Our service crews change wheels on forklift trucks in customers' yards, often with a flat tyre and no pit or hoist.
We need a hand-pumped hydraulic jack with a low lifting toe that raises one side or end of a truck so that stands can be set.

1. Volume: 1,500 a year. This is a mid-priced workshop tool, so cost matters.
2. Load: the heaviest truck end we lift puts 4,000 kg on the toe.
3. Height: the toe must enter a 75 mm gap under the chassis and raise it to at least 360 mm.
4. Width: no more than 220 mm over everything, to pass between tyre and counterweight. The floor under the chassis is clear.
5. Mass: 33 kg at most, filled with oil, so that one fitter can put it in a van. He must also be able to wheel it across a yard.
6. Effort: one person pumps. The hand force must not pass 400 N at full load, and a full lift must take 60 strokes or fewer.
7. Holding: the load stays up between strokes with nobody touching the jack.
8. Lowering: controlled by hand, and never faster than 0.2 m/s with full load, however far the control is opened. That is our site safety limit.
9. Overload: if someone tries to lift too much, the jack must refuse before any part of it bends.
10. Grip: the toe must hold an oily steel chassis edge at every height while it rises.
11. Surroundings: wet, gritty floors, indoors and out.

---

**What the truck asks for**

I rate the jack at the full 4,000 kg, which is 39.2 kN. The toe travels from 65 to 407 mm. That lift takes 39.2 kN × 0.342 m = 13.4 kJ, all from one arm on a handle, so the pump must be matched to the hand as carefully as the steel to the load.

**Two crossed arms instead of one long one**

A trolley jack with a single arm is the obvious rival. To rise 285 mm between level and 45° its arm must be about 400 mm long, and 4,000 kg on it makes 15.8 kNm at the root. Crossed arms share the lift. The frame stands on a foot in front, the lift arm stands on two wheels behind, and both turn on one main pivot. As they open, the pivot rises and the toe rises further. The largest moment is 10.1 kNm, at the full 4,000 kg.

The load also stays between the supports: the toe is 134 mm behind the foot's contact when lowered and 91 mm behind it when raised. The price is that the foot reaches about 177 mm beyond the toe's pin, which the clear floor allows.

The foot is a curved strip of 54 mm radius and 192 mm width, so the frame can rock as the scissor opens. In the lowest part of the lift it stands on the strip's rear edge.

**Plates that taper with the moment**

Each arm has two 12 mm side plates of S700MC. With the jack lowered the foot carries 30.9 kN. At 150 mm ahead of the pivot the frame plates are 67 mm deep, and the bending stress is 30.9 kN × 176 mm / 2 / (12 × 67² / 6) = about 300 MPa. The taper keeps it near that figure over the 100 mm around this section.

The main pivot carries 31 + 73 = 104 kN at full height. Two bronze bushes, 35 mm in bore and 35 mm long, bear 104,000 / (2 × 35 × 35) = 42 MPa, greased.

**An upright ram between the tails**

The cylinder hangs on trunnions in the frame's tail, 163 mm from the pivot, and pushes its rod down on a bar in the lift arm. The rod force is 30.9 × 326 / 162 = 62 kN lowered and 31.5 × 246 / 106 = 73 kN at full height. On a 35 mm rod that is 65 and 76 MPa. A 40 mm rod would bring the top pressure down to 58 MPa, but its section is 31 % larger and the cylinder and block grow with it. Mass is already the hardest target, so I take the pressure.

The rod's upper end has a bronze guide ring without a seal. Oil passes it, so the pressure acts on the rod's section, and the rod's seals sit in the valve block. The tank is an 82 mm tube round the cylinder. I estimate 355 cm³ of oil in it, and the rod displaces 195.

**A plunger between two limits**

The plunger is 14 mm across and travels 26 mm, so a full lift takes 195 / 4.0 = 49 strokes. A 12 mm plunger would need 66. With 14 mm, the plunger takes 76 × 154 = 11.7 kN at full height, or 12.3 kN with 5 % friction. The links act at most 23.4 mm from the handle's pivot and the hand about 798 mm from it, which gives 361 N. A 16 mm plunger would need about 470 N.

The handle is a 22 × 4 mm tube of 42CrMo4. It comes out of its socket when a pin is pulled.

**Holding, refusing and letting down**

Balls do all three jobs. The delivery ball and the release ball trap the oil between strokes. A 3 mm ball on a 1.5 mm throat opens at 81 MPa against a spring force of 81 × 1.77 = 143 N. That is 25 % over the rated load when lowered and 7 % over at full height.

To lower, a knob backs a stem off the release ball. A 0.6 mm orifice under the seat sets the speed. At 76 MPa it passes about 77 cm³/s, the rod moves at 80 mm/s, and the toe at 1.86 times that: 0.15 m/s.

**A toe that turns with the chassis**

The lift arm tilts by 43° during the lift, so a fixed toe would end up on its corner. I use a serrated pad of 42CrMo4, quenched and tempered, on a pin. Its teeth lie 38 mm from the pin and the arm's nose 35 mm, so they stand 3 mm proud at every height. A wave washer keeps the pad where it is set.

**Processes for 1,500 a year**

- Side plates, webs, lugs and links are laser cut, which needs no dies. The pivot holes are finished after welding, so that distortion does not move them.
- The valve block is sand-cast ductile iron. It needs draft, stock on the machined faces and straight drillings that can be plugged.
- Fork and wheels are cast. Inside corners in the fork are rounded, 7 mm at the roots of its legs.
- Rod and plunger are 42CrMo4, turned, ground and hard chromed against grit. Cap, cylinder, barrel, stem and pins are turned from bar or tube.
- Welded parts are painted; most small fittings are zinc plated.

Bought parts include balls, seals, wipers, screws, clips, spring pins, strainer, grease nipple, lock pin and chain.

**Order of assembly**

1. Weld frame, lift arm, tank, socket and carry handle.
2. Fit seals, valves, barrel and plunger to the block. Pass the rod down through it, then add cylinder, tank, cap, release valve and knob.
3. Fit bushes, toe pad and wheels to the lift arm. Pin the rod foot round the arm's thrust bar while an anvil can still back it.
4. Slide arm and unit into the frame from the rear. Fit the main axle, then the trunnions.
5. Fit the pump lever, carry handle and chain. Fill, bleed, proof test and set the overload valve.

**Check against the brief**

1. Volume and price: the processes suit 1,500 a year; not costed, so whether it fits a mid-priced tool is open until the pieces are priced.
2. Load: to be tested. Two pieces are tight at 4,000 kg: the pump fork, an estimated 273 MPa against a yield of 300; and the lever's 9.9 mm pivot pin, about 700 MPa if each leg of the fork loads it at its middle. Hand-worked lifting gear must also stand 1.5 times its load without lasting bend. That takes the frame plates to 450 MPa, too much for S355 with its 355, so the side plates are of S700MC, which yields at 680 or more in this thickness. The thrust bar is 32 mm thick and reaches about 315 MPa against a yield of 345, if its ends are taken as free; at 28 mm it would reach 470. The toe's pin is 18 mm thick and reaches about 540 MPa against a yield of 750, if the pad loads it over the outer 8 mm at each side; at 14 mm it would reach 1,140.
3. Height: met, 65 mm lowered against a gap of 75, and 407 mm raised against 360.
4. Width: met, 192 mm over the foot against 220.
5. Mass: missed. The specified mass is 33 kg, and I estimate 35.5 kg filled. It rolls on its own wheels, but putting it in a van takes two people. The side plates must shed the 2.5 kg before release; how thin S700MC lets them be has to be worked out for bending, buckling and the welds. The model doesn't have thinner plates yet: all four are still 12 mm.
6. Effort: to be tested. The estimate is 361 N with 5 % friction, against 400, and 49 strokes before losses, against 60.
7. Holding: to be tested for leakage at the ball seats and the rod's seals.
8. Lowering: to be tested. The estimate is 0.15 m/s against 0.2, and the orifice's real flow decides it.
9. Overload: to be tested. When the valve opens at 81 MPa with the jack lowered, the frame plates' edges reach about 380 MPa against 680, where S355 would yield at 355. The toe's pin reaches 950 × (14 / 18)³ = about 450 MPa against 750, where a 14 mm pin would reach 950. The pump fork reaches 273 × 81 / 76 = 291 MPa against 300, too close for an estimate: it needs a deeper section or a stronger cast steel before release. At full height the valve has only 7 % in hand, and friction takes about 5 %, so it must be set with care. Whether spring and seat can keep their setting within the 2 % left has still to be shown.
10. Grip: to be tested on oily steel.
11. Wet and grit: to be tested. Wipers, chrome, zinc and paint are there for it.

The working pressure is high for a hand jack. It follows from the 35 mm rod and the short levers, and it puts the burden on seals and seats. At 1.5 times the load the trapped oil reaches 1.5 × 76 = 114 MPa, and the seals, the cylinder, its cap and the cast valve block must be checked by calculation for that before the first proof test.

design.py (build123d, millimetres) builds the pieces and their assembly, and ends with product, the parts list, where each made piece names the folder of its shop programs. Part 1 of 2:

FILE: design.py
"""Hydraulic scissor jack for forklift trucks: 4 t, toe height 65 to 406."""
from math import acos, asin, atan2, cos, degrees, radians, sin, sqrt, tan

from build123d import *


S355, S700, S235, C45, CRMO = "structural steel S355", "structural steel S700MC", "mild steel S235", "steel C45", "alloy steel 42CrMo4"  # 42CrMo4 comes quenched and tempered

# Scissor. Both arms are drawn about the main pivot, x toward their tails.
PLATE, WEB = 12, 6
COVER = 5  # top plate and front web
ARM_IN, FRAME_IN = 30, 44
ARM_OUT, FRAME_OUT = ARM_IN + PLATE, FRAME_IN + PLATE
FRAME_TOP, KEEL = 48, (14, -50)
EYE_X, EYE_RISE, EYE_R, EYE_D = 163, 9, 39, 38
FOOT_AT, FOOT_R, FOOT_W, FOOT_ARC = (-311, 60), 54, 192, (186, 250)
FRONT_WEB_X, FRONT_WEB_L, WEB_SINK = -267, 87, 2
CROSS_AT, CROSS_L, CROSS_TILT = (52, 33), 35, 23
BOSS_D, BOSS_T = 74, 4
AXLE_D, AXLE_HALF, AXLE_WASHER = 35, FRAME_OUT + BOSS_T, (47, 13, 3)
BUSH_D, BUSH_L, BUSH_FIT, BUSH_FLANGE, AXLE_PLAY = 41, 35, 0.07, (48, 1.4), 0.14  # the bushes bear 42 MPa
PIVOT_HUB_D, NIPPLE_ANGLE = 52, 225
WHEEL_X, WHEEL_D, WHEEL_W, WHEEL_BORE, HUB_D, HUB_L = 305, 76, 31, 20, 32, 38
WHEEL_AXLE_D, WHEEL_AXLE_HALF, WHEEL_SEAT, WHEEL_CLIP_Y = 25, 87, 43.8, 84
TAIL_DROP, TAIL_R, TAIL_TOP, KNEE_X = 5.5, 28, 12, 115
HUMP, BROW, NOTCH_AT, NOTCH_R = (5, 45), (-183, 9), (-196, 2), 13
NOSE_R, NOSE_ARC = 35, (131, 219)  # about the pad's pin, so that the teeth stand 3 proud at every height
NOSE_PLATE_AT, NOSE_PLATE_L, NOSE_PLATE_TILT = (-180, 7.5), 27, 17
TOP_FRONT, TOP_BACK, TOP_BEND_R, TOP_SINK = 170, 70, 12, 3
THRUST_AT, THRUST_D = (165, -13), 32
PAD_AT, PAD_PIN_D, PAD_R, PAD_W = (-191, -28), 18, 38, 59
PAD_TEETH, TOOTH_FIRST, TOOTH_STEP, TOOTH_TIP, TOOTH_DEPTH = 10, 136, 8, 2, 2  # three angles and a depth
PAD_HUB_R, PAD_HEEL, PAD_BORE, PAD_PIN_FIT = 15, (28, 4), 18.5, 0.04  # the heel's reach, and its thickness at the tip
PAD_SHIFT = 0.4  # by a wave washer at its far side, which presses with about 110 N so that the pad stays up
TRUNNION_OFFSET, TRUNNION_D = 5, EYE_D - 0.15
TENON, TENON_R, TENON_RISE, TENON_DEPTH, TENON_PLAY = (22, 30), 6.5, 3, 7.5, 0.1
STOP_ALONG, STOP_HEAD_R, STOP_SPARE = 110, 8, 0.8  # the screws stop the arms only while the unit is out: the rod foot meets the block 0.8 degrees sooner

# Hydraulic unit, drawn about the trunnions, z along the cylinder.
BLOCK_BASE, BLOCK_TOP, BLOCK_HALF, NECK_D, CHEEK = -19, 62, 43.4, 72, (52, 43)
CHEST_X, CHEST_HALF, CHEST_BASE, DRAFT, BLEND = 88, 30, 10, 1.5, 2.5
TRUNNION_L = FRAME_OUT + 0.5 - BLOCK_HALF
TANK_D, TANK_TOP = 82, 311
TANK_BORE, TANK_LAND, TANK_LEAD, SPIGOT_L, CAP_SPIGOT_L = 75, 76, (77.6, 2.5), 18, 10
SPIGOT_D, TANK_GROOVE_D, TANK_RING_Z = TANK_LAND - 0.1, TANK_LAND - 4, (BLOCK_TOP + 8, TANK_TOP - 7.5)
RING_W, BACKUP_T, BACKED_W, CYL_RING_Z = 3.3, 1.2, 4.6, 3.5  # grooves for O-rings of 2.5 cord, alone and with a back-up ring
KEY_D, KEY_X, KEY_DEPTH, KEY_RISE = 4, 41.7, 8, 6  # a pin stands in a keyway on the outside of the tank and keeps it from turning
CYL_D, CYL_BORE, CYL_NOSE, CYL_FLOOR, CYL_L, CYL_PITCH, CYL_THREAD_L = 56, 44, (52, 13), 48, 234, 2, 23
ROD_D, ROD_PLAY, ROD_SPIGOT = 35, 0.08, (20, 11)  # play and spigot
GUIDE_Z, GUIDE_L, GUIDE_PLAY, GUIDE_PILOT, GUIDE_THREAD, GUIDE_FLATS = 271, 22, 0.25, (30, 5), (27, 1.5), 41
ROD_GROOVE_D, ROD_WIPER, ROD_SEAL, U_CUP_L, ROD_BACKUP_T = 41, (-16, 4), (15, 8.5), 6, 2  # foot and width of each groove
SHOE_D, SHOE_TOP, SHOE_BASE, SHOE_PINS, SHOE_SLOT = 46, 28, -25, (22.5, -19), THRUST_D + 0.2
CAP_BASE, CAP_TOP, CAP_BOSS, CAP_TURN, SPANNER_R = 252, 316, (29, 337), -28, 29
CAP_BODY_D, RELEASE_SEAT, RELEASE_PORT, RELEASE_SPARE = 68, 294, 296.5, 2  # stem and knob could go so much further than shut
JET_D, JET_L = 0.6, 5  # an orifice under the release seat lets the rated load down at 0.15 m/s at most
STEM_THREAD, STEM_PITCH, STEM_TOP, STEM_RING_Z = (323, 338), 1.25, 351, 308
STEM_LEAD = 1.5  # a 15 degree cone leads the stem's O-ring from the thread's core into its bore
KNOB_D, KNOB_Z, SKIRT_D, KNOB_RECESS, KNOB_PIN_Z, KNOB_SCREW_Z = 76, (324, 347, 360), 45, (30, 338.5), 343, 329
KNOB_FLUTES, FLUTE_D, FLUTE_DEPTH = 72, 3, 0.5
FILLER_Z, FILLER_D, FILLER_FACE, FILLER_L = 285, 20, 43.5, 8
PLUG_L, PLUG_HEAD, PLUG_SLOT = 9, (15, 4.5), (1.5, 2)
VENT_D, VENT_VALVE = 1.5, (5, 4)
PUMP_X, PLUNGER_D, PLUNGER_PLAY, PLUNGER_L, BARREL_AF, BARREL_Z, PUMP_SEAL_Z = 64, 14, 0.07, 70, 27, (46, 70, 109), 96
PLUNGER_HEAD, PLUNGER_RELIEF = (24, -9, 15), (13.4, 2)  # between the links: diameter, shoulder and top from the pin; the grinding relief under it
WELL, WELL_FLOOR, BARREL_FLOOR, WIPER = (24, 1.5, 14.5), BARREL_Z[0] - 1.5, BARREL_Z[0] + 4, (20, 3)
BARREL_GAP, WIPER_LIP = 1.5, (17.5, 1.5)  # the gap under the shoulder lets the copper ring be crushed
INLET, OUTLET, DELIVERY, SUCTION_X = (66.5, -4), (58, 3), (58, 21.5), 32.3
SUCTION_Z, CROSS_Z, FEED = 33, 21, (16.5, 37.5)  # oil galleries; the feed leaves above the seated delivery ball, by a window too small for it
PORT_D, PORT_L, PORT_THREAD, PORT_SCREW_L, PORT_BOSS_D = 6.8, 15.5, (8, 1.25, 13), 12, 17  # M8 screws on copper rings shut those under pressure
INLET_SEAT, INLET_BORE, DELIVERY_SEAT, RELIEF_SEAT, RELIEF_BORE, RELIEF_D = 40, 8.5, 32, 64, 10.8, 1.5
ADJUSTER_X, ADJUSTER_L, ADJUSTER_PITCH, RELIEF_BAR = 80, 20, 1.25, 810  # 4 t takes 650 bar when lowered and 760 at full height, friction 5 % more
CUP_BALL, CUP_D, CUP_RIM, CUP_SHOULDER, CUP_SPIGOT = 3, 10, 0.7, 3, (6, 8)
POINT = 140  # drill points. A ball seat is the edge of a throat in one, and is coined with its ball at assembly

# Handles. The socket is drawn about its pivot, z along the handle.
LUG_Z, LUG_R, LUG_T, CARRY_X = 174, 18, 6, -51
PIVOT_X, PIN_D = 46.5, 10
STUD_AT, STUD_D, STUD_L = (13.5, 11), 6, 10
CARRY_L, CARRY_T, CARRY_Y, CARRY_HEAD_R, CARRY_BAR_D, CARRY_PIN_D = 75, 5, 47.5, 13.5, 16, 8
FORK_T, FORK_HALF, FORK_GAP, FORK_ROOT, FORK_TOP = 25, 40.5, 24, 42, 59
FORK_NOSE_W, FORK_LAND, FORK_SPIGOT, TONGUE_EDGE = 28, 21, (21.8, 10), 1.5 * PIN_D
FORK_RIB, FORK_ROOT_R, FORK_BLEND = (36, 29), 7, 4  # half width and foot of the rib that ties the legs to the seat from behind; inner radii
CRANK, LINK_L, LINK_W, LINK_T, LINK_Y = (4.5, 23), 48, 16, 5, 7.2
SOCKET_D, SOCKET_BORE, SOCKET_TOP, LOCK_Z, LOCK_D = 32, 22.4, 189, 163, 8
HANDLE_D, HANDLE_WALL, HANDLE_Z, HANDLE_HOLE = 22, 4, (145, 849), 9
GRIP_D, GRIP_BELLY, GRIP_L, GRIP_END, GRIP_FLUTES = 26, 31, 108, 3, 16
WIRE, CHAIN_PITCH, CHAIN_LINKS, CHAIN_Y, S_HOOK_R, S_HOOK_SPAN = 1.6, 14.5, 7, -66, 6, 23
HOOK_W, HOOK_T, HOOK_R, HOOK_CURL, HOOK_STEM, HOOK_TIP, HOOK_EYE = 28, 1.5, 7.25, 185, 47, 10, (5, 6)
LUG_HOLES = [((PIVOT_X, 0), PIN_D), ((CARRY_X, 0), CARRY_PIN_D + 0.2), ((CARRY_X + STUD_AT[0], STUD_AT[1]), STUD_D)]

# Pins: diameter, half the length between the clips, DIN 6799 groove and its width
PIVOT_PIN = (PIN_D - 0.1, TANK_D / 2 + LUG_T + 0.5, 8, 1.05)
LINK_PIN = (PIN_D - 0.06, LINK_Y + LINK_T + 0.3, 8, 1.05)
CARRY_PIN = (CARRY_PIN_D, CARRY_Y + CARRY_T + 0.5, 6, 0.75)

FRAME_RISE, HANDLE_RISE, SHUT, OPEN = 28, 72, 12, 95


def polar(r, angle, about=(0, 0)):
    return Vector(about) + Vector(r, 0).rotate(Axis.Z, angle)


def heading(v):
    return degrees(atan2(v.Y, v.X))


def tangent(point, centre, r, side):
    """Where a line from the point touches the circle."""
    way = Vector(point) - Vector(centre)
    return polar(r, heading(way) + side * degrees(acos(r / way.length)), centre)


def ram_length(opening):
    return (polar(EYE_X, opening) - Vector(THRUST_AT)).length


def cone(d):
    """Length of a drill's point."""
    return d / 2 / tan(radians(POINT / 2))


def seated(ball, throat, bore):
    """Height of a ball's centre over the end of its bore when it sits on the throat."""
    return sqrt(ball**2 - throat**2) / 2 - cone(bore - throat)


PIVOT_Z = FOOT_R - Vector(FOOT_AT).rotate(Axis.Z, FRAME_RISE).Y
ARM_FALL = degrees(asin((PIVOT_Z - WHEEL_D / 2) / WHEEL_X))
OPENING = FRAME_RISE + ARM_FALL
RAM = ram_length(OPENING)
LEAN = heading(polar(EYE_X, OPENING) - Vector(THRUST_AT)) - ARM_FALL - 90
EYE_FOOT = tangent(KEEL, (EYE_X, EYE_RISE), EYE_R, 1)
KEEL_RISE = heading(EYE_FOOT - Vector(KEEL))
STOP_AT = polar(STOP_HEAD_R, KEEL_RISE - 90, polar(STOP_ALONG, KEEL_RISE, KEEL)).rotate(Axis.Z, SHUT - STOP_SPARE)
TOP_RISE, TOP_FALL = heading(Vector(HUMP) - Vector(BROW)), -heading(Vector(KNEE_X, TAIL_TOP) - Vector(HUMP))
PAD_STOP = (Vector(NOSE_PLATE_AT) - Vector(PAD_AT)).dot(polar(1, NOSE_PLATE_TILT + 90)) - NOSE_PLATE_L
PAD_SWING = TOOTH_FIRST - heading(Vector(NOSE_PLATE_AT) - Vector(PAD_AT))
SOCKET_TILT = HANDLE_RISE - LEAN - 90
CRANK_AT = Vector(PIVOT_X, LUG_Z) + Vector(CRANK).rotate(Axis.Z, SOCKET_TILT)
LINK_TILT = degrees(asin((PUMP_X - CRANK_AT.X) / LINK_L))
PLUNGER_Z = CRANK_AT.Y - LINK_L * cos(radians(LINK_TILT))
INLET_BALL, DELIVERY_BALL = INLET_SEAT + seated(6, 4, INLET_BORE), DELIVERY_SEAT + seated(6, 4, PORT_D)
RELIEF_BALL, RELEASE_BALL = RELIEF_SEAT + seated(CUP_BALL, RELIEF_D, RELIEF_BORE), RELEASE_SEAT + seated(6, 4, 8)
CUP_DEPTH = CUP_BALL / 2 / sin(radians(POINT / 2))
DELIVERY_TOP = BLOCK_TOP + 1 - PORT_SCREW_L
DELIVERY_SPRING = (0.5, 6, DELIVERY_TOP - DELIVERY_BALL - sqrt(6**2 - 5**2) / 2)  # wire, outside, fitted length
RELIEF_SPRING = (1.6, 10, ADJUSTER_X - RELIEF_BALL - CUP_SHOULDER)
CAP_FLOOR = CYL_FLOOR + CYL_L + 1
UP = (Align.CENTER, Align.CENTER, Align.MIN)
DOWN, BACK, ACROSS = (0, 0, -1), (-1, 0, 0), (0, -1, 0)

# Drillings: mouth, direction, diameter, depth, and the thread's size, pitch and depth.
BLOCK_TOP_HOLES = [
    ((*INLET, WELL_FLOOR), DOWN, INLET_BORE, WELL_FLOOR - INLET_SEAT),
    ((*OUTLET, WELL_FLOOR), DOWN, 4, WELL_FLOOR - CROSS_Z),
    ((*DELIVERY, BLOCK_TOP), DOWN, PORT_D, BLOCK_TOP - DELIVERY_SEAT, PORT_THREAD),
    ((SUCTION_X, INLET[1], BLOCK_TOP + SPIGOT_L), DOWN, 4, BLOCK_TOP + SPIGOT_L - SUCTION_Z)]
BLOCK_THROATS = [((*at, seat), DOWN, 4, seat - CROSS_Z) for at, seat in ((INLET, INLET_SEAT), (DELIVERY, DELIVERY_SEAT))]
KEY_HOLE = ((KEY_X, 0, BLOCK_TOP), DOWN, KEY_D, KEY_DEPTH)
BLOCK_REAR_HOLES = [
    ((CHEST_X, *FEED), BACK, PORT_D, PORT_L, PORT_THREAD),
    ((CHEST_X, *FEED), BACK, 5.8, 80),
    ((CHEST_X, INLET[1], SUCTION_Z), BACK, 6, 6.5),
    ((CHEST_X, INLET[1], SUCTION_Z), BACK, 5, CHEST_X - 30),
    ((CHEST_X, INLET[1], CROSS_Z), BACK, RELIEF_BORE, CHEST_X - RELIEF_SEAT, (12, ADJUSTER_PITCH, 13))]
RELIEF_THROAT = ((RELIEF_SEAT, INLET[1], CROSS_Z), BACK, RELIEF_D, RELIEF_SEAT - OUTLET[0])
BLOCK_SIDE_HOLES = [
    ((OUTLET[0], BLOCK_HALF, CROSS_Z), ACROSS, PORT_D, PORT_L, PORT_THREAD),
    ((OUTLET[0], BLOCK_HALF, CROSS_Z), ACROSS, 4, BLOCK_HALF - INLET[1] + 2)]
TRUNNION_HOLES = [((0, s * (BLOCK_HALF - TENON_DEPTH), TRUNNION_OFFSET), (0, -s, 0), 8.5, 15, (10, 1.5, 12.7)) for s in (1, -1)]
CAP_STEM_HOLES = [((0, 0, CAP_BOSS[1]), DOWN, 10.8, 19, (12, STEM_PITCH, 17)), ((0, 0, CAP_BOSS[1]), DOWN, 10, CAP_BOSS[1] - STEM_RING_Z + 5),
                  ((0, 0, CAP_BOSS[1]), DOWN, 8, CAP_BOSS[1] - RELEASE_SEAT), ((0, 0, RELEASE_SEAT), DOWN, 4, 5)]
JET_HOLE = ((0, 0, CAP_FLOOR), (0, 0, 1), 4.2, JET_L + 3, (5, 0.8, JET_L + 1.5))
CAP_CROSS_HOLES = [((0, CAP_BODY_D / 2, RELEASE_PORT), ACROSS, 5, CAP_BODY_D / 2 - 2), *[((s * SPANNER_R, 0, CAP_TOP), DOWN, 9, 6) for s in (1, -1)]]
KNOB_HOLES = [((SKIRT_D / 2, 0, KNOB_PIN_Z), BACK, 4, SKIRT_D + 1), ((SKIRT_D / 2, 0, KNOB_SCREW_Z), BACK, 4.2, 12, (5, 0.8, 10))]
AXLE_HOLES = [((0, 0, s * AXLE_HALF), (0, 0, -s), 10.2, 27, (12, 1.75, 23)) for s in (1, -1)]
NIPPLE_HOLE = ((PIVOT_HUB_D / 2, 0, 0), BACK, 5, 11, (6, 1, 9))


def spun(*steps):
    """Half section through (diameter, z) points, to revolve about z."""
    return Face(Wire.make_polygon([(d / 2, 0, z) for d, z in steps]))


def shank(d, z0, z1, chamfer0=0.5, chamfer1=0.5):
    """(diameter, z) points of a length of shaft with chamfered ends."""
    return [*[(d - 2 * chamfer0, z0)] * bool(chamfer0), (d, z0 + chamfer0), (d, z1 - chamfer1), *[(d - 2 * chamfer1, z1)] * bool(chamfer1)]


def groove(d, root, z, width):
    return [(d, z), (root, z), (root, z + width), (d, z + width)]


def drilling(mouth, way, d, depth, thread=None):
    start = [(thread[0], 0), (thread[0], thread[2]), (d, thread[2])] if thread else [(d, 0)]
    return Plane(mouth, z_dir=way) * Solid.revolve(spun((0, 0), *start, (d, depth), (0, depth + cone(d))), 360, Axis.Z)


def make_ring(bore, outside, length):
    with BuildPart() as ring:
        Cylinder(outside / 2, length, align=UP)
        Hole(bore / 2)
    return ring.part


def make_bar(d, length, chamfer=0.5):
    with BuildPart() as bar:
        revolve(spun((0, -length / 2), *shank(d, -length / 2, length / 2, chamfer, chamfer), (0, length / 2)), Axis.Z)
    return bar.part


def make_strip(length, width, t=WEB):
    with BuildPart() as strip:
        Box(length, width, t, align=(Align.MIN, Align.CENTER, Align.MIN))
    return strip.part


def make_frame_plate():
    seat = FOOT_R - WEB
    toe, heel = polar(seat, 180 + degrees(asin((FOOT_AT[1] - FRAME_TOP) / seat)), FOOT_AT), polar(seat, FOOT_ARC[1], FOOT_AT)
    with BuildPart() as plate:
        with BuildSketch() as outline:
            with BuildLine():
                Polyline(heel, KEEL, EYE_FOOT)
                ThreePointArc(EYE_FOOT, (EYE_X + EYE_R, EYE_RISE), (EYE_X, FRAME_TOP))
                Line((EYE_X, FRAME_TOP), toe)
                RadiusArc(toe, heel, -seat)
            make_face()
            fillet(outline.vertices().sort_by_distance(KEEL)[0], 40)
            Circle(AXLE_D / 2, mode=Mode.SUBTRACT)
            with Locations((EYE_X, 0)):
                Circle(EYE_D / 2, mode=Mode.SUBTRACT)
        extrude(amount=PLATE)
    return plate.part


def make_pivot_boss():
    return make_ring(AXLE_D, BOSS_D, BOSS_T)


def make_foot():
    """Rolled strip; its axis is y, its front edge at the bottom."""
    with BuildPart() as foot:
        with BuildSketch(Plane.YZ):
            with Locations((0, -FOOT_R + WEB / 2)):
                Rectangle(FOOT_W, WEB)
        revolve(axis=-Axis.Y, revolution_arc=FOOT_ARC[1] - FOOT_ARC[0])
    return foot.part


def make_front_web():
    return make_strip(FRONT_WEB_L, 2 * FRAME_IN, COVER)


def make_cross_plate():
    return make_strip(CROSS_L, 2 * FRAME_IN)


def make_arm_plate():
    hub = (WHEEL_X, -TAIL_DROP)
    crest, chin = [polar(NOSE_R, angle, PAD_AT) for angle in NOSE_ARC]
    keel, neck = tangent(chin, hub, TAIL_R, 1), polar(TAIL_R, 180 - degrees(asin((TAIL_TOP + TAIL_DROP) / TAIL_R)), hub)
    lip, cheek = polar(NOTCH_R, 200, NOTCH_AT), polar(NOTCH_R, 0, NOTCH_AT)
    with BuildPart() as plate:
        with BuildSketch() as outline:
            with BuildLine():
                Line(chin, keel)
                ThreePointArc(keel, polar(TAIL_R, 0, hub), neck)
                Polyline(neck, (KNEE_X, TAIL_TOP), HUMP, BROW, cheek)
                RadiusArc(cheek, lip, NOTCH_R)
                Line(lip, crest)
                RadiusArc(crest, chin, -NOSE_R)
            make_face()
            for corner, r in (HUMP, 40), ((KNEE_X, TAIL_TOP), 40), (neck, 10), (BROW, 3), (chin, 4), (crest, 3), (lip, 3):
                fillet(outline.vertices().sort_by_distance(corner)[0], r)
            for at, d in ((0, 0), BUSH_D), ((WHEEL_X, 0), WHEEL_AXLE_D + 0.3), (PAD_AT, PAD_PIN_D), (STOP_AT, 10):
                with Locations(at):
                    Circle(d / 2, mode=Mode.SUBTRACT)
        extrude(amount=PLATE)
    return plate.part


def make_top_plate():
    """The front leg lies on z = 0 and ends at x = 0, where the bend begins."""
    bend, r = TOP_RISE + TOP_FALL, TOP_BEND_R + COVER / 2
    knee = polar(r, 90 - bend, (0, -TOP_BEND_R))
    with BuildPart() as plate:
        with BuildSketch(Plane.XZ):
            with BuildLine():
                Line((-TOP_FRONT, COVER / 2), (0, COVER / 2))
                RadiusArc((0, COVER / 2), knee, r)
                Line(knee, polar(TOP_BACK, -bend, knee))
            trace(line_width=COVER)
        extrude(amount=ARM_IN, both=True)
    return plate.part


def make_nose_plate():
    """Stands on edge over the pad's heel. It is bevelled and welded through from behind"""
    return make_strip(NOSE_PLATE_L, 2 * ARM_IN, PLATE)


def make_pivot_hub():
    """Joins the arm plates and backs the bushes."""
    with BuildPart() as hub:
        Cylinder(PIVOT_HUB_D / 2, 2 * ARM_IN)
        Hole(BUSH_D / 2)
        add(drilling(*NIPPLE_HOLE), mode=Mode.SUBTRACT)
    return hub.part


def make_thrust_bar():
    return make_bar(THRUST_D, 2 * ARM_IN, 2)


def make_wheel_axle():
    d = WHEEL_BORE - 0.15
    half = [(WHEEL_AXLE_D, WHEEL_SEAT - 0.3), (WHEEL_AXLE_D - 0.6, WHEEL_SEAT), (d, WHEEL_SEAT),
            *groove(d, 19, WHEEL_CLIP_Y, 1.3), (d, WHEEL_AXLE_HALF - 0.8), (d - 1.6, WHEEL_AXLE_HALF), (0, WHEEL_AXLE_HALF)]  # DIN 471 groove
    with BuildPart() as axle:
        revolve(spun(*[(d, -z) for d, z in half[::-1]], *half), Axis.Z)
    return axle.part

def make_wheel_casting(stock=0):
    rim, hub, web = WHEEL_W / 2, HUB_L / 2 + stock, WHEEL_W / 2 - 6
    with BuildPart() as wheel:
        with BuildSketch(Plane.XZ) as section:
            add(Rot(-90, 0, 0) * spun((0, 0), (WHEEL_D, 0), (WHEEL_D - 1, rim), (WHEEL_D - 11, rim), (WHEEL_D - 13, web), (HUB_D + 2, web), (HUB_D, hub), (0, hub)))
            fillet([v for v in section.vertices() if abs(v.Y - web) < 0.01], 3)
            fillet([v for v in section.vertices() if abs(v.Y - rim) < 0.01], 2)
            mirror(about=Plane.XZ)
        revolve(axis=Axis.Z)
    return wheel.part


def make_wheel():
    with BuildPart() as wheel:
        add(make_wheel_casting())
        Hole(WHEEL_BORE / 2)
    return wheel.part

def make_toe_pad(drilled=True):
    """A serrated sector that swings on its pin. Folded forward, its heel bears under the nose plate; swung up, its back leans on that plate."""
    tooth = (PAD_R, 0), (PAD_R, TOOTH_TIP), (PAD_R - TOOTH_DEPTH, (TOOTH_STEP + TOOTH_TIP) / 2)
    teeth = [polar(r, TOOTH_FIRST + k * TOOTH_STEP + angle) for k in range(PAD_TEETH) for r, angle in tooth][:-1]
    reach, t = PAD_HEEL
    heel = [Vector(p).rotate(Axis.Z, NOSE_PLATE_TILT) for p in ((reach, PAD_STOP - t), (reach, PAD_STOP), (sqrt(PAD_HUB_R**2 - PAD_STOP**2), PAD_STOP))]
    back, belly = polar(PAD_HUB_R, TOOTH_FIRST), (tangent(teeth[-1], (0, 0), PAD_HUB_R, 1), tangent(heel[0], (0, 0), PAD_HUB_R, -1))
    with BuildPart() as pad:
        with BuildSketch() as outline:
            with BuildLine():
                Polyline(back, *teeth, belly[0])
                RadiusArc(*belly, -PAD_HUB_R)
                Polyline(belly[1], *heel)
                RadiusArc(heel[2], back, -PAD_HUB_R)
            make_face()
            for corners, r in (teeth[2::3], 0.8), ((back, heel[2]), 4), (heel[:1], 2):
                fillet([outline.vertices().sort_by_distance(corner)[0] for corner in corners], r)
        extrude(amount=PAD_W / 2, both=True)
        if drilled:
            Hole(PAD_BORE / 2)
    return pad.part


def make_pad_pin():
    return make_bar(PAD_PIN_D + PAD_PIN_FIT, 2 * ARM_OUT + 2, 1)


def make_pivot_bush():
    d, (flange, t) = BUSH_D + BUSH_FIT, BUSH_FLANGE
    with BuildPart() as bush:
        revolve(spun((AXLE_D + 1, -BUSH_L), *shank(d, -BUSH_L, 0, 0.6, 0), (flange, 0), (flange, t), (AXLE_D + 1, t), (AXLE_D, t - 0.5), (AXLE_D, 0.5 - BUSH_L)), Axis.Z)
    return bush.part


def make_main_axle():
    with BuildPart() as axle:
        add(make_bar(AXLE_D - AXLE_PLAY, 2 * AXLE_HALF, 1))
        add([drilling(*hole) for hole in AXLE_HOLES], mode=Mode.SUBTRACT)
    return axle.part


def make_axle_washer():
    return make_ring(AXLE_WASHER[1], AXLE_WASHER[0], AXLE_WASHER[2])


def tenon(play=0):
    """Outline of a trunnion's tenon about the trunnion's axis, x upward."""
    with BuildSketch(mode=Mode.PRIVATE) as outline:
        with Locations((TENON_RISE, 0)):
            RectangleRounded(TENON[0] - play, TENON[1] - play, TENON_R)
    return outline.face()


def trunnion_seat(side):
    return Plane((0, side * BLOCK_HALF, 0), (0, 0, 1), (0, side, 0)) * tenon()


def make_trunnion():
    """The tenon keys it in the block, which keeps a thick wall under it; the screw goes in only when it is the right way up."""
    with BuildPart() as trunnion:
        revolve(spun((0, 0), *shank(TRUNNION_D, 0, TRUNNION_L, 0), (0, TRUNNION_L)), Axis.Z)
        extrude(tenon(TENON_PLAY), 0.3 - TENON_DEPTH)
        with Locations((TRUNNION_OFFSET, 0)):
            Hole(5.5)
    return trunnion.part


def make_block_casting(stock=0):
    """Parted at y = 0. Stock lies on the faces that are machined."""
    top, base, skirt = BLOCK_TOP + stock, BLOCK_BASE - stock, BLOCK_TOP - 8
    grow = tan(radians(DRAFT))
    with BuildPart() as body:
        revolve(spun((0, base - 3), (NECK_D, base - 0.5), (NECK_D, skirt - 5), (TANK_D, skirt), (TANK_D, top + SPIGOT_L + 0.5), (0, top + SPIGOT_L + 3)), Axis.Z)
        with BuildSketch(Plane.XZ):
            with Locations((0, CHEST_BASE - CHEST_HALF * grow)):
                Rectangle(CHEST_X + stock + 1, top - CHEST_BASE + 1.8, align=Align.MIN)
        extrude(amount=CHEST_HALF, both=True, taper=DRAFT)
        fillet(body.edges(Select.NEW), BLEND)
        with BuildSketch(Plane.XZ) as cheek:
            with Locations((0, base - 1.5)):
                Rectangle(CHEEK[0] + 2.5, CHEEK[1] + stock + 2.5, align=(Align.CENTER, Align.MIN))
            fillet(cheek.vertices().group_by(Axis.Y)[-1], 11)
        extrude(amount=BLOCK_HALF + stock, both=True, taper=DRAFT)
        fillet([e for e in body.edges(Select.NEW) if e.center().Z > base], BLEND)
        with BuildSketch(Plane.XZ.offset(-CHEST_HALF)):
            with Locations((OUTLET[0], CROSS_Z)):
                Circle(PORT_BOSS_D / 2)
        extrude(amount=BLOCK_HALF + stock - CHEST_HALF, dir=(0, 1, 0), taper=DRAFT)
        fillet([e for e in body.edges().filter_by(GeomType.CIRCLE) if abs(e.radius - PORT_BOSS_D / 2) < 0.01], 2)
    return body.part


def cylinder_seat(floor, mouth):
    """Bore for an end of the cylinder: seal land with O-ring groove, thread relief, M56 x 2."""
    s, (nose, length) = 1 if mouth > floor else -1, CYL_NOSE
    land = floor + s * (length - 1)
    return [(nose, floor), *groove(nose, nose + 4, floor + s * CYL_RING_Z, s * BACKED_W), (nose, land - s), (nose + 1, land), (CYL_D + 0.5, land),
            (CYL_D + 0.5, land + s * 4), (CYL_D, land + s * 4), (CYL_D, mouth)]


def make_valve_block():
    top, gallery = BLOCK_TOP + SPIGOT_L, ROD_D + 1
    seals = [point for z, width in (ROD_WIPER, ROD_SEAL) for point in groove(ROD_D, ROD_GROOVE_D, z, width)]
    with BuildPart() as block:
        add(make_block_casting())
        split(bisect_by=Plane.XY.offset(BLOCK_BASE))
        split(bisect_by=Plane.YZ.offset(CHEST_X), keep=Keep.BOTTOM)
        revolve(spun((200, BLOCK_TOP), (SPIGOT_D, BLOCK_TOP), *groove(SPIGOT_D, TANK_GROOVE_D, TANK_RING_Z[0], RING_W), (SPIGOT_D, top - 0.8), (SPIGOT_D - 1.6, top),
                     *cylinder_seat(CYL_FLOOR, top)[::-1], (gallery, CYL_FLOOR), (gallery, FEED[1] - 5), (ROD_D, FEED[1] - 7), *seals[::-1], (ROD_D, BLOCK_BASE),
                     (0, BLOCK_BASE), (0, top + 5), (200, top + 5)), Axis.Z, mode=Mode.SUBTRACT)
        with Locations((PUMP_X, 0, BLOCK_TOP)):
            Cylinder((WELL[0] - WELL[1]) / 2, 2 * (BLOCK_TOP - WELL_FLOOR), mode=Mode.SUBTRACT)
            Cylinder(WELL[0] / 2, 2 * WELL[2], mode=Mode.SUBTRACT)
        for s in 1, -1:
            extrude(trunnion_seat(s), -TENON_DEPTH, mode=Mode.SUBTRACT)
        for hole in *BLOCK_TOP_HOLES, *BLOCK_THROATS, KEY_HOLE, *BLOCK_REAR_HOLES, RELIEF_THROAT, *BLOCK_SIDE_HOLES, *TRUNNION_HOLES:
            add(drilling(*hole), mode=Mode.SUBTRACT)
    return block.part


def make_cylinder():
    nose, length = CYL_NOSE[0] - 0.08, CYL_NOSE[1]
    end = [(CYL_BORE, 0.5), (CYL_BORE + 1, 0), (nose - 1.2, 0), (nose, 1.6), (nose, length), (CYL_D - 3, length), (CYL_D, length + 1.5)]
    with BuildPart() as tube:
        revolve(spun(*end, *[(d, CYL_L - z) for d, z in end[::-1]]), Axis.Z)
    return tube.part


def make_rod():
    d, (spigot, length), (thread, pitch), neck = ROD_D - ROD_PLAY, ROD_SPIGOT, GUIDE_THREAD, GUIDE_Z + GUIDE_PILOT[1]
    with BuildPart() as rod:
        revolve(spun((0, -length), *shank(spigot - 0.08, -length, 0, 0.8, 0), (d - 2, 0), *shank(d, 2, GUIDE_Z, 0, 0.3), *shank(GUIDE_PILOT[0] - 0.04, GUIDE_Z, neck, 0, 0.4),
                     (thread - 2.4, neck), (thread - 2.4, neck + 2 * pitch), *shank(thread, neck + 2 * pitch, GUIDE_Z + GUIDE_L, 0, 1.2), (0, GUIDE_Z + GUIDE_L)), Axis.Z)
        with Locations(Plane.YZ.shift_origin((0, 0, SHOE_PINS[0] - SHOE_TOP))):
            Hole(2.5)
    return rod.part


def make_guide_ring():
    """Centred on the rod's pilot and screwed on with thread lock. It has no seal: the oil passes its two spanner flats."""
    pilot, step = GUIDE_PILOT[0], GUIDE_PILOT[1] + 0.5
    with BuildPart() as ring:
        revolve(spun((GUIDE_THREAD[0], step), (pilot, step), (pilot, 0), *shank(CYL_BORE - GUIDE_PLAY, 0, GUIDE_L, 0.3, 0.3), (GUIDE_THREAD[0], GUIDE_L)), Axis.Z)
        Box(CYL_BORE, GUIDE_FLATS, GUIDE_L, align=UP, mode=Mode.INTERSECT)
    return ring.part


def make_rod_foot(finished=True):
    """Straddles the thrust bar; one spring pin holds it on the rod, a second passes under the bar."""
    with BuildPart() as shoe:
        revolve(spun((0, SHOE_BASE), *shank(SHOE_D, SHOE_BASE, SHOE_TOP, 1, 2), (0, SHOE_TOP)), Axis.Z)
        Hole(ROD_SPIGOT[0] / 2)
        if finished:
            with BuildSketch(Plane.XZ):
                with Locations((0, (THRUST_D - SHOE_SLOT - SHOE_D) / 2)):
                    SlotCenterToCenter(SHOE_D, SHOE_SLOT, rotation=90)
            extrude(amount=SHOE_D, both=True, mode=Mode.SUBTRACT)
            with Locations(*[Plane.YZ.shift_origin((0, 0, z)) for z in SHOE_PINS]):
                Hole(2.5)
    return shoe.part


def make_tank():
    """Filled with ISO VG 22 up to the filler hole, with the rod in and the pump bled: 500 cm3 in all, 355 in the tank, of which the rod takes 195."""
    length, (mouth, lead) = TANK_TOP - BLOCK_TOP, TANK_LEAD
    foot, head = [[(mouth, end), (TANK_LAND, end + s * lead), (TANK_LAND, end + s * land), (TANK_BORE, end + s * (land + 1))]
                  for end, s, land in ((0, 1, SPIGOT_L + 1), (length, -1, CAP_SPIGOT_L + 1))]
    with BuildPart() as tank:
        revolve(spun(*foot[::-1], *shank(TANK_D, 0, length, 0.4, 0.4), *head), Axis.Z)
        with Locations(Plane.XZ.shift_origin((0, 0, FILLER_Z - BLOCK_TOP))):
            Cylinder(FILLER_D / 2, TANK_D, align=UP, mode=Mode.SUBTRACT)
        with BuildSketch(Plane.YZ.offset(KEY_X - KEY_D / 2 - 0.1)):
            SlotCenterToCenter(2 * KEY_RISE, KEY_D + 0.2, rotation=90)
        extrude(amount=KEY_D, mode=Mode.SUBTRACT)
    return tank.part


def make_filler_boss():
    with BuildPart() as boss:
        revolve(spun((10, -FILLER_L), *shank(FILLER_D - 0.1, -FILLER_L, 0, 0, 1), (10, 0)), Axis.Z)  # M10 x 1
    return boss.part


def make_screw_plug():
    """The tank breathes through the bottom of its slot, past the vent valve."""
    with BuildPart() as plug:
        revolve(spun((0, -PLUG_L), *shank(10, -PLUG_L, -2, 0.8, 0), (8.5, -2), (8.5, 0), *shank(PLUG_HEAD[0], 0, PLUG_HEAD[1], 0, 1), (0, PLUG_HEAD[1])), Axis.Z)  # M10 x 1
        with Locations((0, 0, PLUG_HEAD[1])):
            Box(PLUG_HEAD[0], PLUG_SLOT[0], 2 * PLUG_SLOT[1], mode=Mode.SUBTRACT)
        with Locations(Plane((0, 0, -PLUG_L), z_dir=DOWN)):
            CounterBoreHole(VENT_D / 2, VENT_VALVE[0] / 2, VENT_VALVE[1], PLUG_L + PLUG_HEAD[1] - PLUG_SLOT[1])
    return plug.part


def make_tank_lug():
    with BuildPart() as lug:
        with BuildSketch():
            with Locations(((CARRY_X + PIVOT_X) / 2, 0)):
                SlotCenterToCenter(PIVOT_X - CARRY_X, 2 * LUG_R)
            for at, d in LUG_HOLES:
                with Locations(at):
                    Circle(d / 2, mode=Mode.SUBTRACT)
        extrude(amount=LUG_T)
    return lug.part


def make_stop_stud():
    with BuildPart() as stud:
        revolve(spun((0, 0), *shank(STUD_D - 0.05, 0, STUD_L, 0, 1), (0, STUD_L)), Axis.Z)
    return stud.part


def make_cap():
    (boss, top), spigot = CAP_BOSS, TANK_TOP - CAP_SPIGOT_L
    (_, _, core, depth, _), (_, _, bore, _) = CAP_STEM_HOLES[:2]
    with BuildPart() as cap:
        revolve(spun((0, CAP_FLOOR), *cylinder_seat(CAP_FLOOR, CAP_BASE), *shank(CAP_BODY_D, CAP_BASE, spigot, 1, 0), (SPIGOT_D - 1.6, spigot), (SPIGOT_D, spigot + 0.8),
                     *groove(SPIGOT_D, TANK_GROOVE_D, TANK_RING_Z[1], RING_W), (SPIGOT_D, TANK_TOP), *shank(TANK_D, TANK_TOP, CAP_TOP, 0.4, 1.2), (boss, CAP_TOP),
                     *groove(boss, 24, KNOB_SCREW_Z - 2.5 - RELEASE_SPARE, 5 + RELEASE_SPARE + 2 * STEM_PITCH), (boss, top - 0.5), (boss - 1, top), (0, top)), Axis.Z)
        for hole in *CAP_STEM_HOLES, *CAP_CROSS_HOLES, JET_HOLE:
            add(drilling(*hole), mode=Mode.SUBTRACT)
        with Locations((0, 0, top - depth - STEM_LEAD)):
            Cone(bore / 2, core / 2, STEM_LEAD, align=UP, mode=Mode.SUBTRACT)
    return cap.part


def make_release_stem():
    tip, land = RELEASE_BALL + 3, STEM_RING_Z - 4 + RELEASE_SPARE
    with BuildPart() as stem:
        revolve(spun((0, tip), *shank(7, tip, land - 0.5, 0.5, 0), (8.9, land - 0.5), (9.9, land), *groove(9.9, 7.6, STEM_RING_Z, 2), (9.9, STEM_THREAD[0]),
                     (12, STEM_THREAD[0] + 1), (12, STEM_THREAD[1] - 1), *shank(9.9, STEM_THREAD[1], STEM_TOP, 0, 0.5), (0, STEM_TOP)), Axis.Z)  # M12 x 1.25
        with Locations(Plane.YZ.shift_origin((0, 0, KNOB_PIN_Z))):
            Hole(2)
    return stem.part


def make_knob():
    """Its stop screw is set with thread lock and runs in the cap's groove."""
    base, rim, top = KNOB_Z
    with BuildPart() as knob:
        revolve(spun((0, KNOB_RECESS[1]), KNOB_RECESS, (KNOB_RECESS[0], base), *shank(SKIRT_D, base, rim, 0.5, 0), (KNOB_D, rim), (KNOB_D, top), (0, top)), Axis.Z)
        fillet([e for e in knob.edges().filter_by(GeomType.CIRCLE) if e.radius > SKIRT_D / 2 + 1], 2)
        with PolarLocations((KNOB_D + FLUTE_D) / 2 - FLUTE_DEPTH, KNOB_FLUTES):
            Cylinder(FLUTE_D / 2, top + 1, align=UP, mode=Mode.SUBTRACT)
        for hole in ((0, 0, KNOB_RECESS[1]), (0, 0, 1), 10, STEM_TOP + 1 - KNOB_RECESS[1]), *KNOB_HOLES:
            add(drilling(*hole), mode=Mode.SUBTRACT)
    return knob.part


def make_pump_barrel():
    base, shoulder, top = BARREL_Z
    corners, nose, lip = BARREL_AF / cos(radians(30)) + 0.2, WELL[0] - 2.4, top - WIPER_LIP[1]
    with BuildPart() as barrel:
        revolve(spun((4, base), *shank(nose, base, base + 4, 0.3, 0), *shank(WELL[0], base + 4, BLOCK_TOP - 2.5, 1.2, 0), (nose, BLOCK_TOP - 2.5), (nose, BLOCK_TOP + BARREL_GAP),
                     (BARREL_AF - 0.4, BLOCK_TOP + BARREL_GAP), (BARREL_AF - 0.4, shoulder), (corners, shoulder + 1.5), (corners, top - 1.5), (BARREL_AF - 1, top),
                     (WIPER_LIP[0], top), (WIPER_LIP[0], lip), (WIPER[0], lip), (WIPER[0], lip - WIPER[1]), (PLUNGER_D, lip - WIPER[1]),
                     *groove(PLUNGER_D, PLUNGER_D + 4, PUMP_SEAL_Z, BACKED_W)[::-1], (PLUNGER_D, BARREL_FLOOR), (4, BARREL_FLOOR)), Axis.Z)
        with BuildSketch():
            RegularPolygon(BARREL_AF / 2, 6, major_radius=False)
        extrude(amount=top, mode=Mode.INTERSECT)
    return barrel.part


def make_plunger_blank(stock=0):
    (head, shoulder, top), (neck, width) = PLUNGER_HEAD, PLUNGER_RELIEF
    with BuildPart() as blank:
        revolve(spun((0, -PLUNGER_L), *shank(PLUNGER_D - PLUNGER_PLAY + 2 * stock, -PLUNGER_L, shoulder - width, 1, 0), (neck, shoulder - width), (neck, shoulder),
                     *shank(head, shoulder, top, 0.5, 1), (0, top)), Axis.Z)
    return blank.part


def make_plunger():
    """Its head has two flats for the links, and stays above the barrel at the bottom of the stroke."""
    with BuildPart() as plunger:
        add(make_plunger_blank())
        Box(2 * PLUNGER_HEAD[0], PLUNGER_D, 3 * PLUNGER_L, mode=Mode.INTERSECT)
        with Locations(Plane.XZ):
            Hole(PIN_D / 2)
    return plunger.part


def make_ball_cup():
    """Drawn about its ball, which lies in the drilled point."""
    spigot, top = CUP_SPIGOT
    with BuildPart() as cup:
        revolve(spun((0, CUP_DEPTH), (CUP_BALL, CUP_DEPTH - cone(CUP_BALL)), (CUP_BALL, CUP_RIM), (CUP_D, CUP_RIM), (CUP_D, CUP_SHOULDER),
                     *shank(spigot, CUP_SHOULDER, top, 0, 0.5), (0, top)), Axis.Z)
    return cup.part


def make_spring(wire, outside, length):
    return make_ring(outside - 2 * wire, outside, length)

def make_fork(drilled=True):
    """Two legs for the pivot, a tongue between them for the links, a ribbed seat with a spigot for the tube, and a nose that meets the tank when the handle is up."""
    r, front, tip = FORK_T / 2, CRANK[0] - TONGUE_EDGE, CRANK[1] - TONGUE_EDGE
    half, foot = FORK_RIB
    with BuildPart() as fork:
        with BuildSketch(Plane.XZ) as leg:
            Circle(r)
            Rectangle(FORK_T, FORK_TOP, align=(Align.CENTER, Align.MIN))
            fillet(leg.vertices().group_by(Axis.Y)[-1], 4)
        extrude(amount=FORK_HALF, both=True)
        fillet([e for e in fork.edges() if abs(e.center().Y) > FORK_HALF - 0.1], 2.5)
        with BuildSketch(Plane.XY.offset(foot)) as seat:
            Polygon((-r, -FORK_GAP), (0, -half), (r, -half), (FORK_LAND, -FORK_GAP), (FORK_LAND, FORK_GAP), (r, half), (0, half), (-r, FORK_GAP), align=None)
            Rectangle(TANK_D / 2, FORK_NOSE_W, align=(Align.MAX, Align.CENTER))
            fillet(seat.vertices().filter_by(lambda v: abs(v.X + r) < 0.1 and abs(v.Y) < FORK_GAP), FORK_BLEND)
        extrude(amount=FORK_TOP - foot)
        with BuildSketch(Plane.XZ):
            Polygon((r, foot), (FORK_LAND, foot), (FORK_LAND, FORK_ROOT), align=None)
        extrude(amount=half, both=True, mode=Mode.SUBTRACT)
        with BuildSketch(Plane.YZ):
            RectangleRounded(2 * FORK_GAP, 2 * FORK_ROOT, FORK_ROOT_R)
        extrude(amount=TANK_D / 2, both=True, mode=Mode.SUBTRACT)
        with BuildSketch(Plane.XZ) as tongue:
            with Locations((front, tip)):
                Rectangle(FORK_LAND - front, FORK_ROOT - tip, align=Align.MIN)
            fillet(tongue.vertices().group_by(Axis.Y)[0], 10)
        extrude(amount=PLUNGER_D / 2, both=True)
        fillet([e for e in fork.edges().filter_by_position(Axis.Z, FORK_ROOT - 0.1, FORK_ROOT + 0.1) if abs(e.center().Y) < PLUNGER_D and front - 1 < e.center().X < FORK_LAND - 1], FORK_BLEND)
        revolve(spun((0, FORK_TOP), *shank(FORK_SPIGOT[0], FORK_TOP, FORK_TOP + FORK_SPIGOT[1], 0, 1.5), (0, FORK_TOP + FORK_SPIGOT[1])), Axis.Z)
        fillet([e for e in fork.edges().filter_by(GeomType.CIRCLE) if abs(e.radius - FORK_SPIGOT[0] / 2) < 0.01 and e.arc_center.Z < FORK_TOP + 1], 0.5)
        with Locations(Rot(0, SOCKET_TILT, 0) * Pos(-PIVOT_X, 0, 0)):
            Cylinder(TANK_D / 2, 4 * FORK_TOP, mode=Mode.SUBTRACT)
        if drilled:
            with Locations(Plane.XZ), Locations((0, 0), CRANK):
                Hole(PIN_D / 2)
    return fork.part


def make_socket_tube():
    with BuildPart() as tube:
        revolve(spun((SOCKET_BORE, FORK_TOP), *shank(SOCKET_D, FORK_TOP, SOCKET_TOP, 0, 0.8), (SOCKET_BORE + 1.6, SOCKET_TOP), (SOCKET_BORE, SOCKET_TOP - 0.8)), Axis.Z)
        with Locations(Plane.YZ.shift_origin((0, 0, LOCK_Z))):
            Hole(LOCK_D / 2 + 0.1)
    return tube.part


def make_handle():
    with BuildPart() as handle:
        with Locations((0, 0, HANDLE_Z[0])):
            add(make_ring(HANDLE_D - 2 * HANDLE_WALL, HANDLE_D, HANDLE_Z[1] - HANDLE_Z[0]))
        with Locations(Plane.YZ.shift_origin((0, 0, LOCK_Z))):
            Hole(HANDLE_HOLE / 2)
    return handle.part


def make_grip_core():
    return Cone(HANDLE_D / 2 - 0.1, HANDLE_D / 2 - 0.6, GRIP_L - GRIP_END, align=UP, mode=Mode.PRIVATE)


def make_grip(hollow=True):
    r, cuff = GRIP_D / 2, 12
    belly = [(r, cuff), (GRIP_BELLY / 2, GRIP_L / 2), (r, GRIP_L - cuff)]
    with BuildPart() as grip:
        with BuildSketch(Plane.XZ) as section:
            with BuildLine():
                Polyline(belly[2], (r, GRIP_L), (0, GRIP_L), (0, 0), (r, 0), belly[0])
                ThreePointArc(*belly)
            make_face()
            fillet(section.vertices().sort_by_distance((r, GRIP_L))[0], 2.5)
        revolve(axis=Axis.Z)
        with BuildPart(mode=Mode.PRIVATE) as flute:
            with BuildLine(Plane.XZ):
                path = ThreePointArc(*[(x + 1.4, z) for x, z in belly])
            with BuildSketch(Plane(path @ 0, z_dir=path % 0)):
                Circle(2.1)
            sweep()
        with PolarLocations(0, GRIP_FLUTES, start_angle=180 / GRIP_FLUTES):
            add(flute.part, mode=Mode.SUBTRACT)
        if hollow:
            add(make_grip_core(), mode=Mode.SUBTRACT)
    return grip.part


def make_link():
    with BuildPart() as link:
        with BuildSketch():
            RectangleRounded(LINK_W, LINK_L + LINK_W, 2)
            with GridLocations(0, LINK_L, 1, 2):
                Circle(PIN_D / 2, mode=Mode.SUBTRACT)
        extrude(amount=LINK_T)
    return link.part


def make_pin(d, grip, root, width):
    half = [*groove(d, root, grip, width), (d, grip + 3), (d - 1, grip + 3.5), (0, grip + 3.5)]
    with BuildPart() as pin:
        revolve(spun(*[(d, -z) for d, z in half[::-1]], *half), Axis.Z)
    return pin.part


def make_carry_link():
    """The shoulder beside its head meets the stud when the handle is up."""
    back = tangent((LUG_R, -4), (0, 0), CARRY_HEAD_R, 1)
    with BuildPart() as link:
        with BuildSketch():
            with BuildLine():
                Polyline((-CARRY_HEAD_R, 0), (-LUG_R, 0), (-LUG_R, -CARRY_L))
                ThreePointArc((-LUG_R, -CARRY_L), (0, -CARRY_L - LUG_R), (LUG_R, -CARRY_L))
                Polyline((LUG_R, -CARRY_L), (LUG_R, -4), back)
                ThreePointArc(back, (0, CARRY_HEAD_R), (-CARRY_HEAD_R, 0))
            make_face()
            Circle(CARRY_PIN_D / 2 + 0.2, mode=Mode.SUBTRACT)
            with Locations((0, -CARRY_L)):
                Circle(CARRY_BAR_D / 2 + 0.15, mode=Mode.SUBTRACT)
        extrude(amount=CARRY_T)
    return link.part


def make_carry_bar():
    return make_bar(CARRY_BAR_D, 2 * (CARRY_Y + CARRY_T + 1), 1)


def make_hook():
    """Its mouth springs 0.35 to pass the plunger, and it fills the gap from the barrel to the plunger's head. The stem lies on z = 0, from its eye at x = 0."""
    r, x = HOOK_R + HOOK_T / 2, HOOK_STEM - HOOK_EYE[1]
    end = polar(r, HOOK_CURL - 90, (x, HOOK_T / 2 + r))
    with BuildPart() as hook:
        with BuildSketch(Plane.XZ):
            with BuildLine():
                Line((-HOOK_EYE[1], HOOK_T / 2), (x, HOOK_T / 2))
                ThreePointArc((x, HOOK_T / 2), (x + r, HOOK_T / 2 + r), end)
                Line(end, polar(HOOK_TIP, HOOK_CURL, end))
            trace(line_width=HOOK_T)
        extrude(amount=HOOK_W / 2, both=True)
        Hole(HOOK_EYE[0] / 2)
    return hook.part


# Bought parts
def make_hex_screw(d, length, af, head):
    corners = af / cos(radians(30))
    with BuildPart() as screw:
        revolve(spun((0, -length), *shank(d, -length, 0, 0.6, 0), (af, 0), (corners + 0.2, 1), (corners + 0.2, head - 1), (af - 0.5, head), (0, head)), Axis.Z)
        with BuildSketch(Plane.XY.offset(-length)):
            RegularPolygon(af / 2, 6, major_radius=False)
        extrude(amount=length + head, mode=Mode.INTERSECT)
    return screw.part


def make_socket_screw(d, length, key, head_d=0, head=0):
    with BuildPart() as screw:
        revolve(spun((0, -length), *shank(d, -length, 0, 0.6, 0), *(shank(head_d, 0, head, 0, 0.9) if head else []), (0, head)), Axis.Z)
        with BuildSketch(Plane.XY.offset(head)):
            RegularPolygon(key / 2, 6, major_radius=False)
        extrude(amount=-0.5 * d, mode=Mode.SUBTRACT)
    return screw.part


def make_lock_nut():
    with BuildPart() as nut:
        with BuildSketch():
            RegularPolygon(9, 6, major_radius=False)
        extrude(amount=8)
        Hole(6)
    return nut.part


def make_jet():
    with BuildPart() as jet:
        add(make_socket_screw(5, JET_L, 2.5))
        CounterBoreHole(JET_D / 2, 1, JET_L - 0.6)
    return jet.part


def make_grease_nipple():
    with BuildPart() as nipple:
        revolve(spun((0, -5.5), *shank(6, -5.5, 0, 0.5, 0), (4, 0), (4, 5.5), *shank(6.5, 5.5, 9.5, 1, 1), (0, 9.5)), Axis.Z)
        with BuildSketch():
            RegularPolygon(3.5, 6, major_radius=False)
        extrude(amount=3)
    return nipple.part


def make_vent_valve():
    """A slit rubber cup: it keeps the oil in when the jack is tipped, and opens either way at 0.1 bar."""
    d, length = VENT_VALVE
    with BuildPart() as valve:
        Cylinder(d / 2 + 0.15, length, align=UP)
        with Locations((0, 0, length)):
            Hole(d / 2 - 1, length - 0.6)
        Box(d - 2.4, 0.1, length, mode=Mode.SUBTRACT)
    return valve.part


def make_u_cup():
    """Its lips are drawn as they stand free, 0.3 into rod and groove."""
    inner, outer, top = ROD_D, ROD_GROOVE_D, U_CUP_L
    with BuildPart() as cup:
        revolve(spun((inner + 0.2, 0), (outer - 0.2, 0), (outer - 0.2, top / 2), (outer + 0.6, top - 0.6), (outer - 0.4, top), (outer - 1.6, top), (outer - 2.6, top / 2),
                     (inner + 2.6, top / 2), (inner + 1.6, top), (inner + 0.4, top), (inner - 0.6, top - 0.6), (inner + 0.2, top / 2)), Axis.Z)
    return cup.part


def make_strainer():
    """A mesh basket on a springy spigot."""
    with BuildPart() as strainer:
        revolve(spun((3, -8), (4.08, -8), (4.08, 0), (6, 0), (6, 12), (3, 12)), Axis.Z)
    return strainer.part


def make_wave_washer():
    """Three waves, drawn 0.2 into the pad."""
    t = 0.3
    wave = ARM_IN - PAD_W / 2 + PAD_SHIFT + 0.2 - t
    rims = [Edge.make_spline([polar(d / 2, a) + (0, 0, wave * cos(radians(1.5 * a))**2) for a in range(0, 360, 15)], periodic=True) for d in (19, 30)]
    return Solid.extrude(Face.make_surface_from_curves(*rims), (0, 0, t))


def make_e_clip(bore, outside, t):
    with BuildPart() as clip:
        add(make_ring(bore, outside, t))
        Box(outside, 0.85 * bore, 3 * t, align=(Align.MIN, Align.CENTER, Align.CENTER), mode=Mode.SUBTRACT)
    return clip.part


def make_circlip():
    with BuildPart() as clip:
        with BuildSketch():
            with Locations((-0.5, 0)):
                Circle(11.6)
            with PolarLocations(11.3, 2, -15, 60):
                Circle(2.2)
                Circle(1, mode=Mode.SUBTRACT)
            Circle(9.5, mode=Mode.SUBTRACT)
            Rectangle(20, 1.5, align=(Align.MIN, Align.CENTER), mode=Mode.SUBTRACT)
        extrude(amount=1.2)
    return clip.part


def make_split_ring(bore, outside, t):
    with BuildPart() as ring:
        add(make_ring(bore, outside, t))
        Box(outside, 0.6, 3 * t, align=(Align.MIN, Align.CENTER, Align.CENTER), mode=Mode.SUBTRACT)
    return ring.part


def make_o_ring(bore, cord):
    return Torus((bore + cord) / 2, cord / 2)


def make_wire(path):
    with BuildPart() as wire:
        with BuildSketch(Plane(path @ 0, z_dir=path % 0)):
            Circle(WIRE / 2)
        sweep(path=path)
    return wire.part


def make_oval(length, width):
    """A wire link in the xz plane, long way up; sizes on the wire's centre line."""
    return make_wire(Rot(90, 0, 0) * SlotOverall(length, width, rotation=90).wire())


def make_s_hook():
    cross = degrees(acos(2 * S_HOOK_R / S_HOOK_SPAN))
    eye = (0, S_HOOK_SPAN / 2)
    a, end = polar(S_HOOK_R, cross - 90, eye), polar(S_HOOK_R, 240, eye)
    with BuildLine() as path:
        ThreePointArc(end, polar(S_HOOK_R, 90, eye), a)
        Line(a, -a)
        ThreePointArc(-a, -polar(S_HOOK_R, 90, eye), -end)
    return make_wire(Rot(90, 0, 0) * path.wire())


def make_lock_pin():
    """Ball-detent pin; the ball stands just beyond the socket."""
    with BuildPart() as pin:
        revolve(spun((0, -46), *shank(LOCK_D, -46, 0, 1, 0), *shank(11, 0, 7, 0, 1), (0, 7)), Axis.Z)
        with Locations((0, LOCK_D / 2 - 1, -SOCKET_D - 1.3)):
            Sphere(1.5)
        with Locations(Plane.XZ.shift_origin((0, 0, 3.5))):
            Hole(1.7)
    return pin.part


def rise(x, y=0, z=0, angle=0):
    """A place in the side view, turned anticlockwise."""
    return Pos(x, y, z) * Rot(0, -angle, 0)


def at(point, angle=0):
    point = Vector(point)
    return rise(point.X, 0, point.Y, angle)


def sides(y):
    """Near and far place at this distance from the middle, z outward."""
    return [Pos(0, -y, 0) * Rot(90, 0, 0), Pos(0, y, 0) * Rot(-90, 0, 0)]


def plates(inside, t):
    """Near and far place of a side plate."""
    return [Pos(0, y, 0) * Rot(90, 0, 0) for y in (-inside, inside + t)]


def up(z):
    return Pos(0, 0, z)


def point(place, *xyz):
    return list((place * Pos(*xyz or (0, 0, 0))).position)


ALONG_X, ALONG_Y = Rot(0, 90, 0), Rot(90, 0, 0)
FRAME, ARM = rise(0, 0, PIVOT_Z, FRAME_RISE), rise(0, 0, PIVOT_Z, -ARM_FALL)
UNIT = FRAME * rise(EYE_X, angle=LEAN - FRAME_RISE)
SHOE, CAP, PUMP = UNIT * up(-RAM), UNIT * Rot(0, 0, CAP_TURN), UNIT * Pos(PUMP_X, 0, 0)
SOCKET, CARRY = UNIT * rise(PIVOT_X, 0, LUG_Z, SOCKET_TILT), UNIT * rise(CARRY_X, 0, LUG_Z)
LINK = UNIT * at(CRANK_AT, LINK_TILT)
FILLER = UNIT * up(FILLER_Z) * sides(FILLER_FACE)[0]
VALVE, RELIEF = UNIT * Pos(*DELIVERY, 0), UNIT * Pos(0, INLET[1], CROSS_Z) * ALONG_X

PORTS = [VALVE * up(BLOCK_TOP), UNIT * Pos(CHEST_X, *FEED) * ALONG_X, UNIT * Pos(OUTLET[0], 0, CROSS_Z) * sides(BLOCK_HALF)[1]]
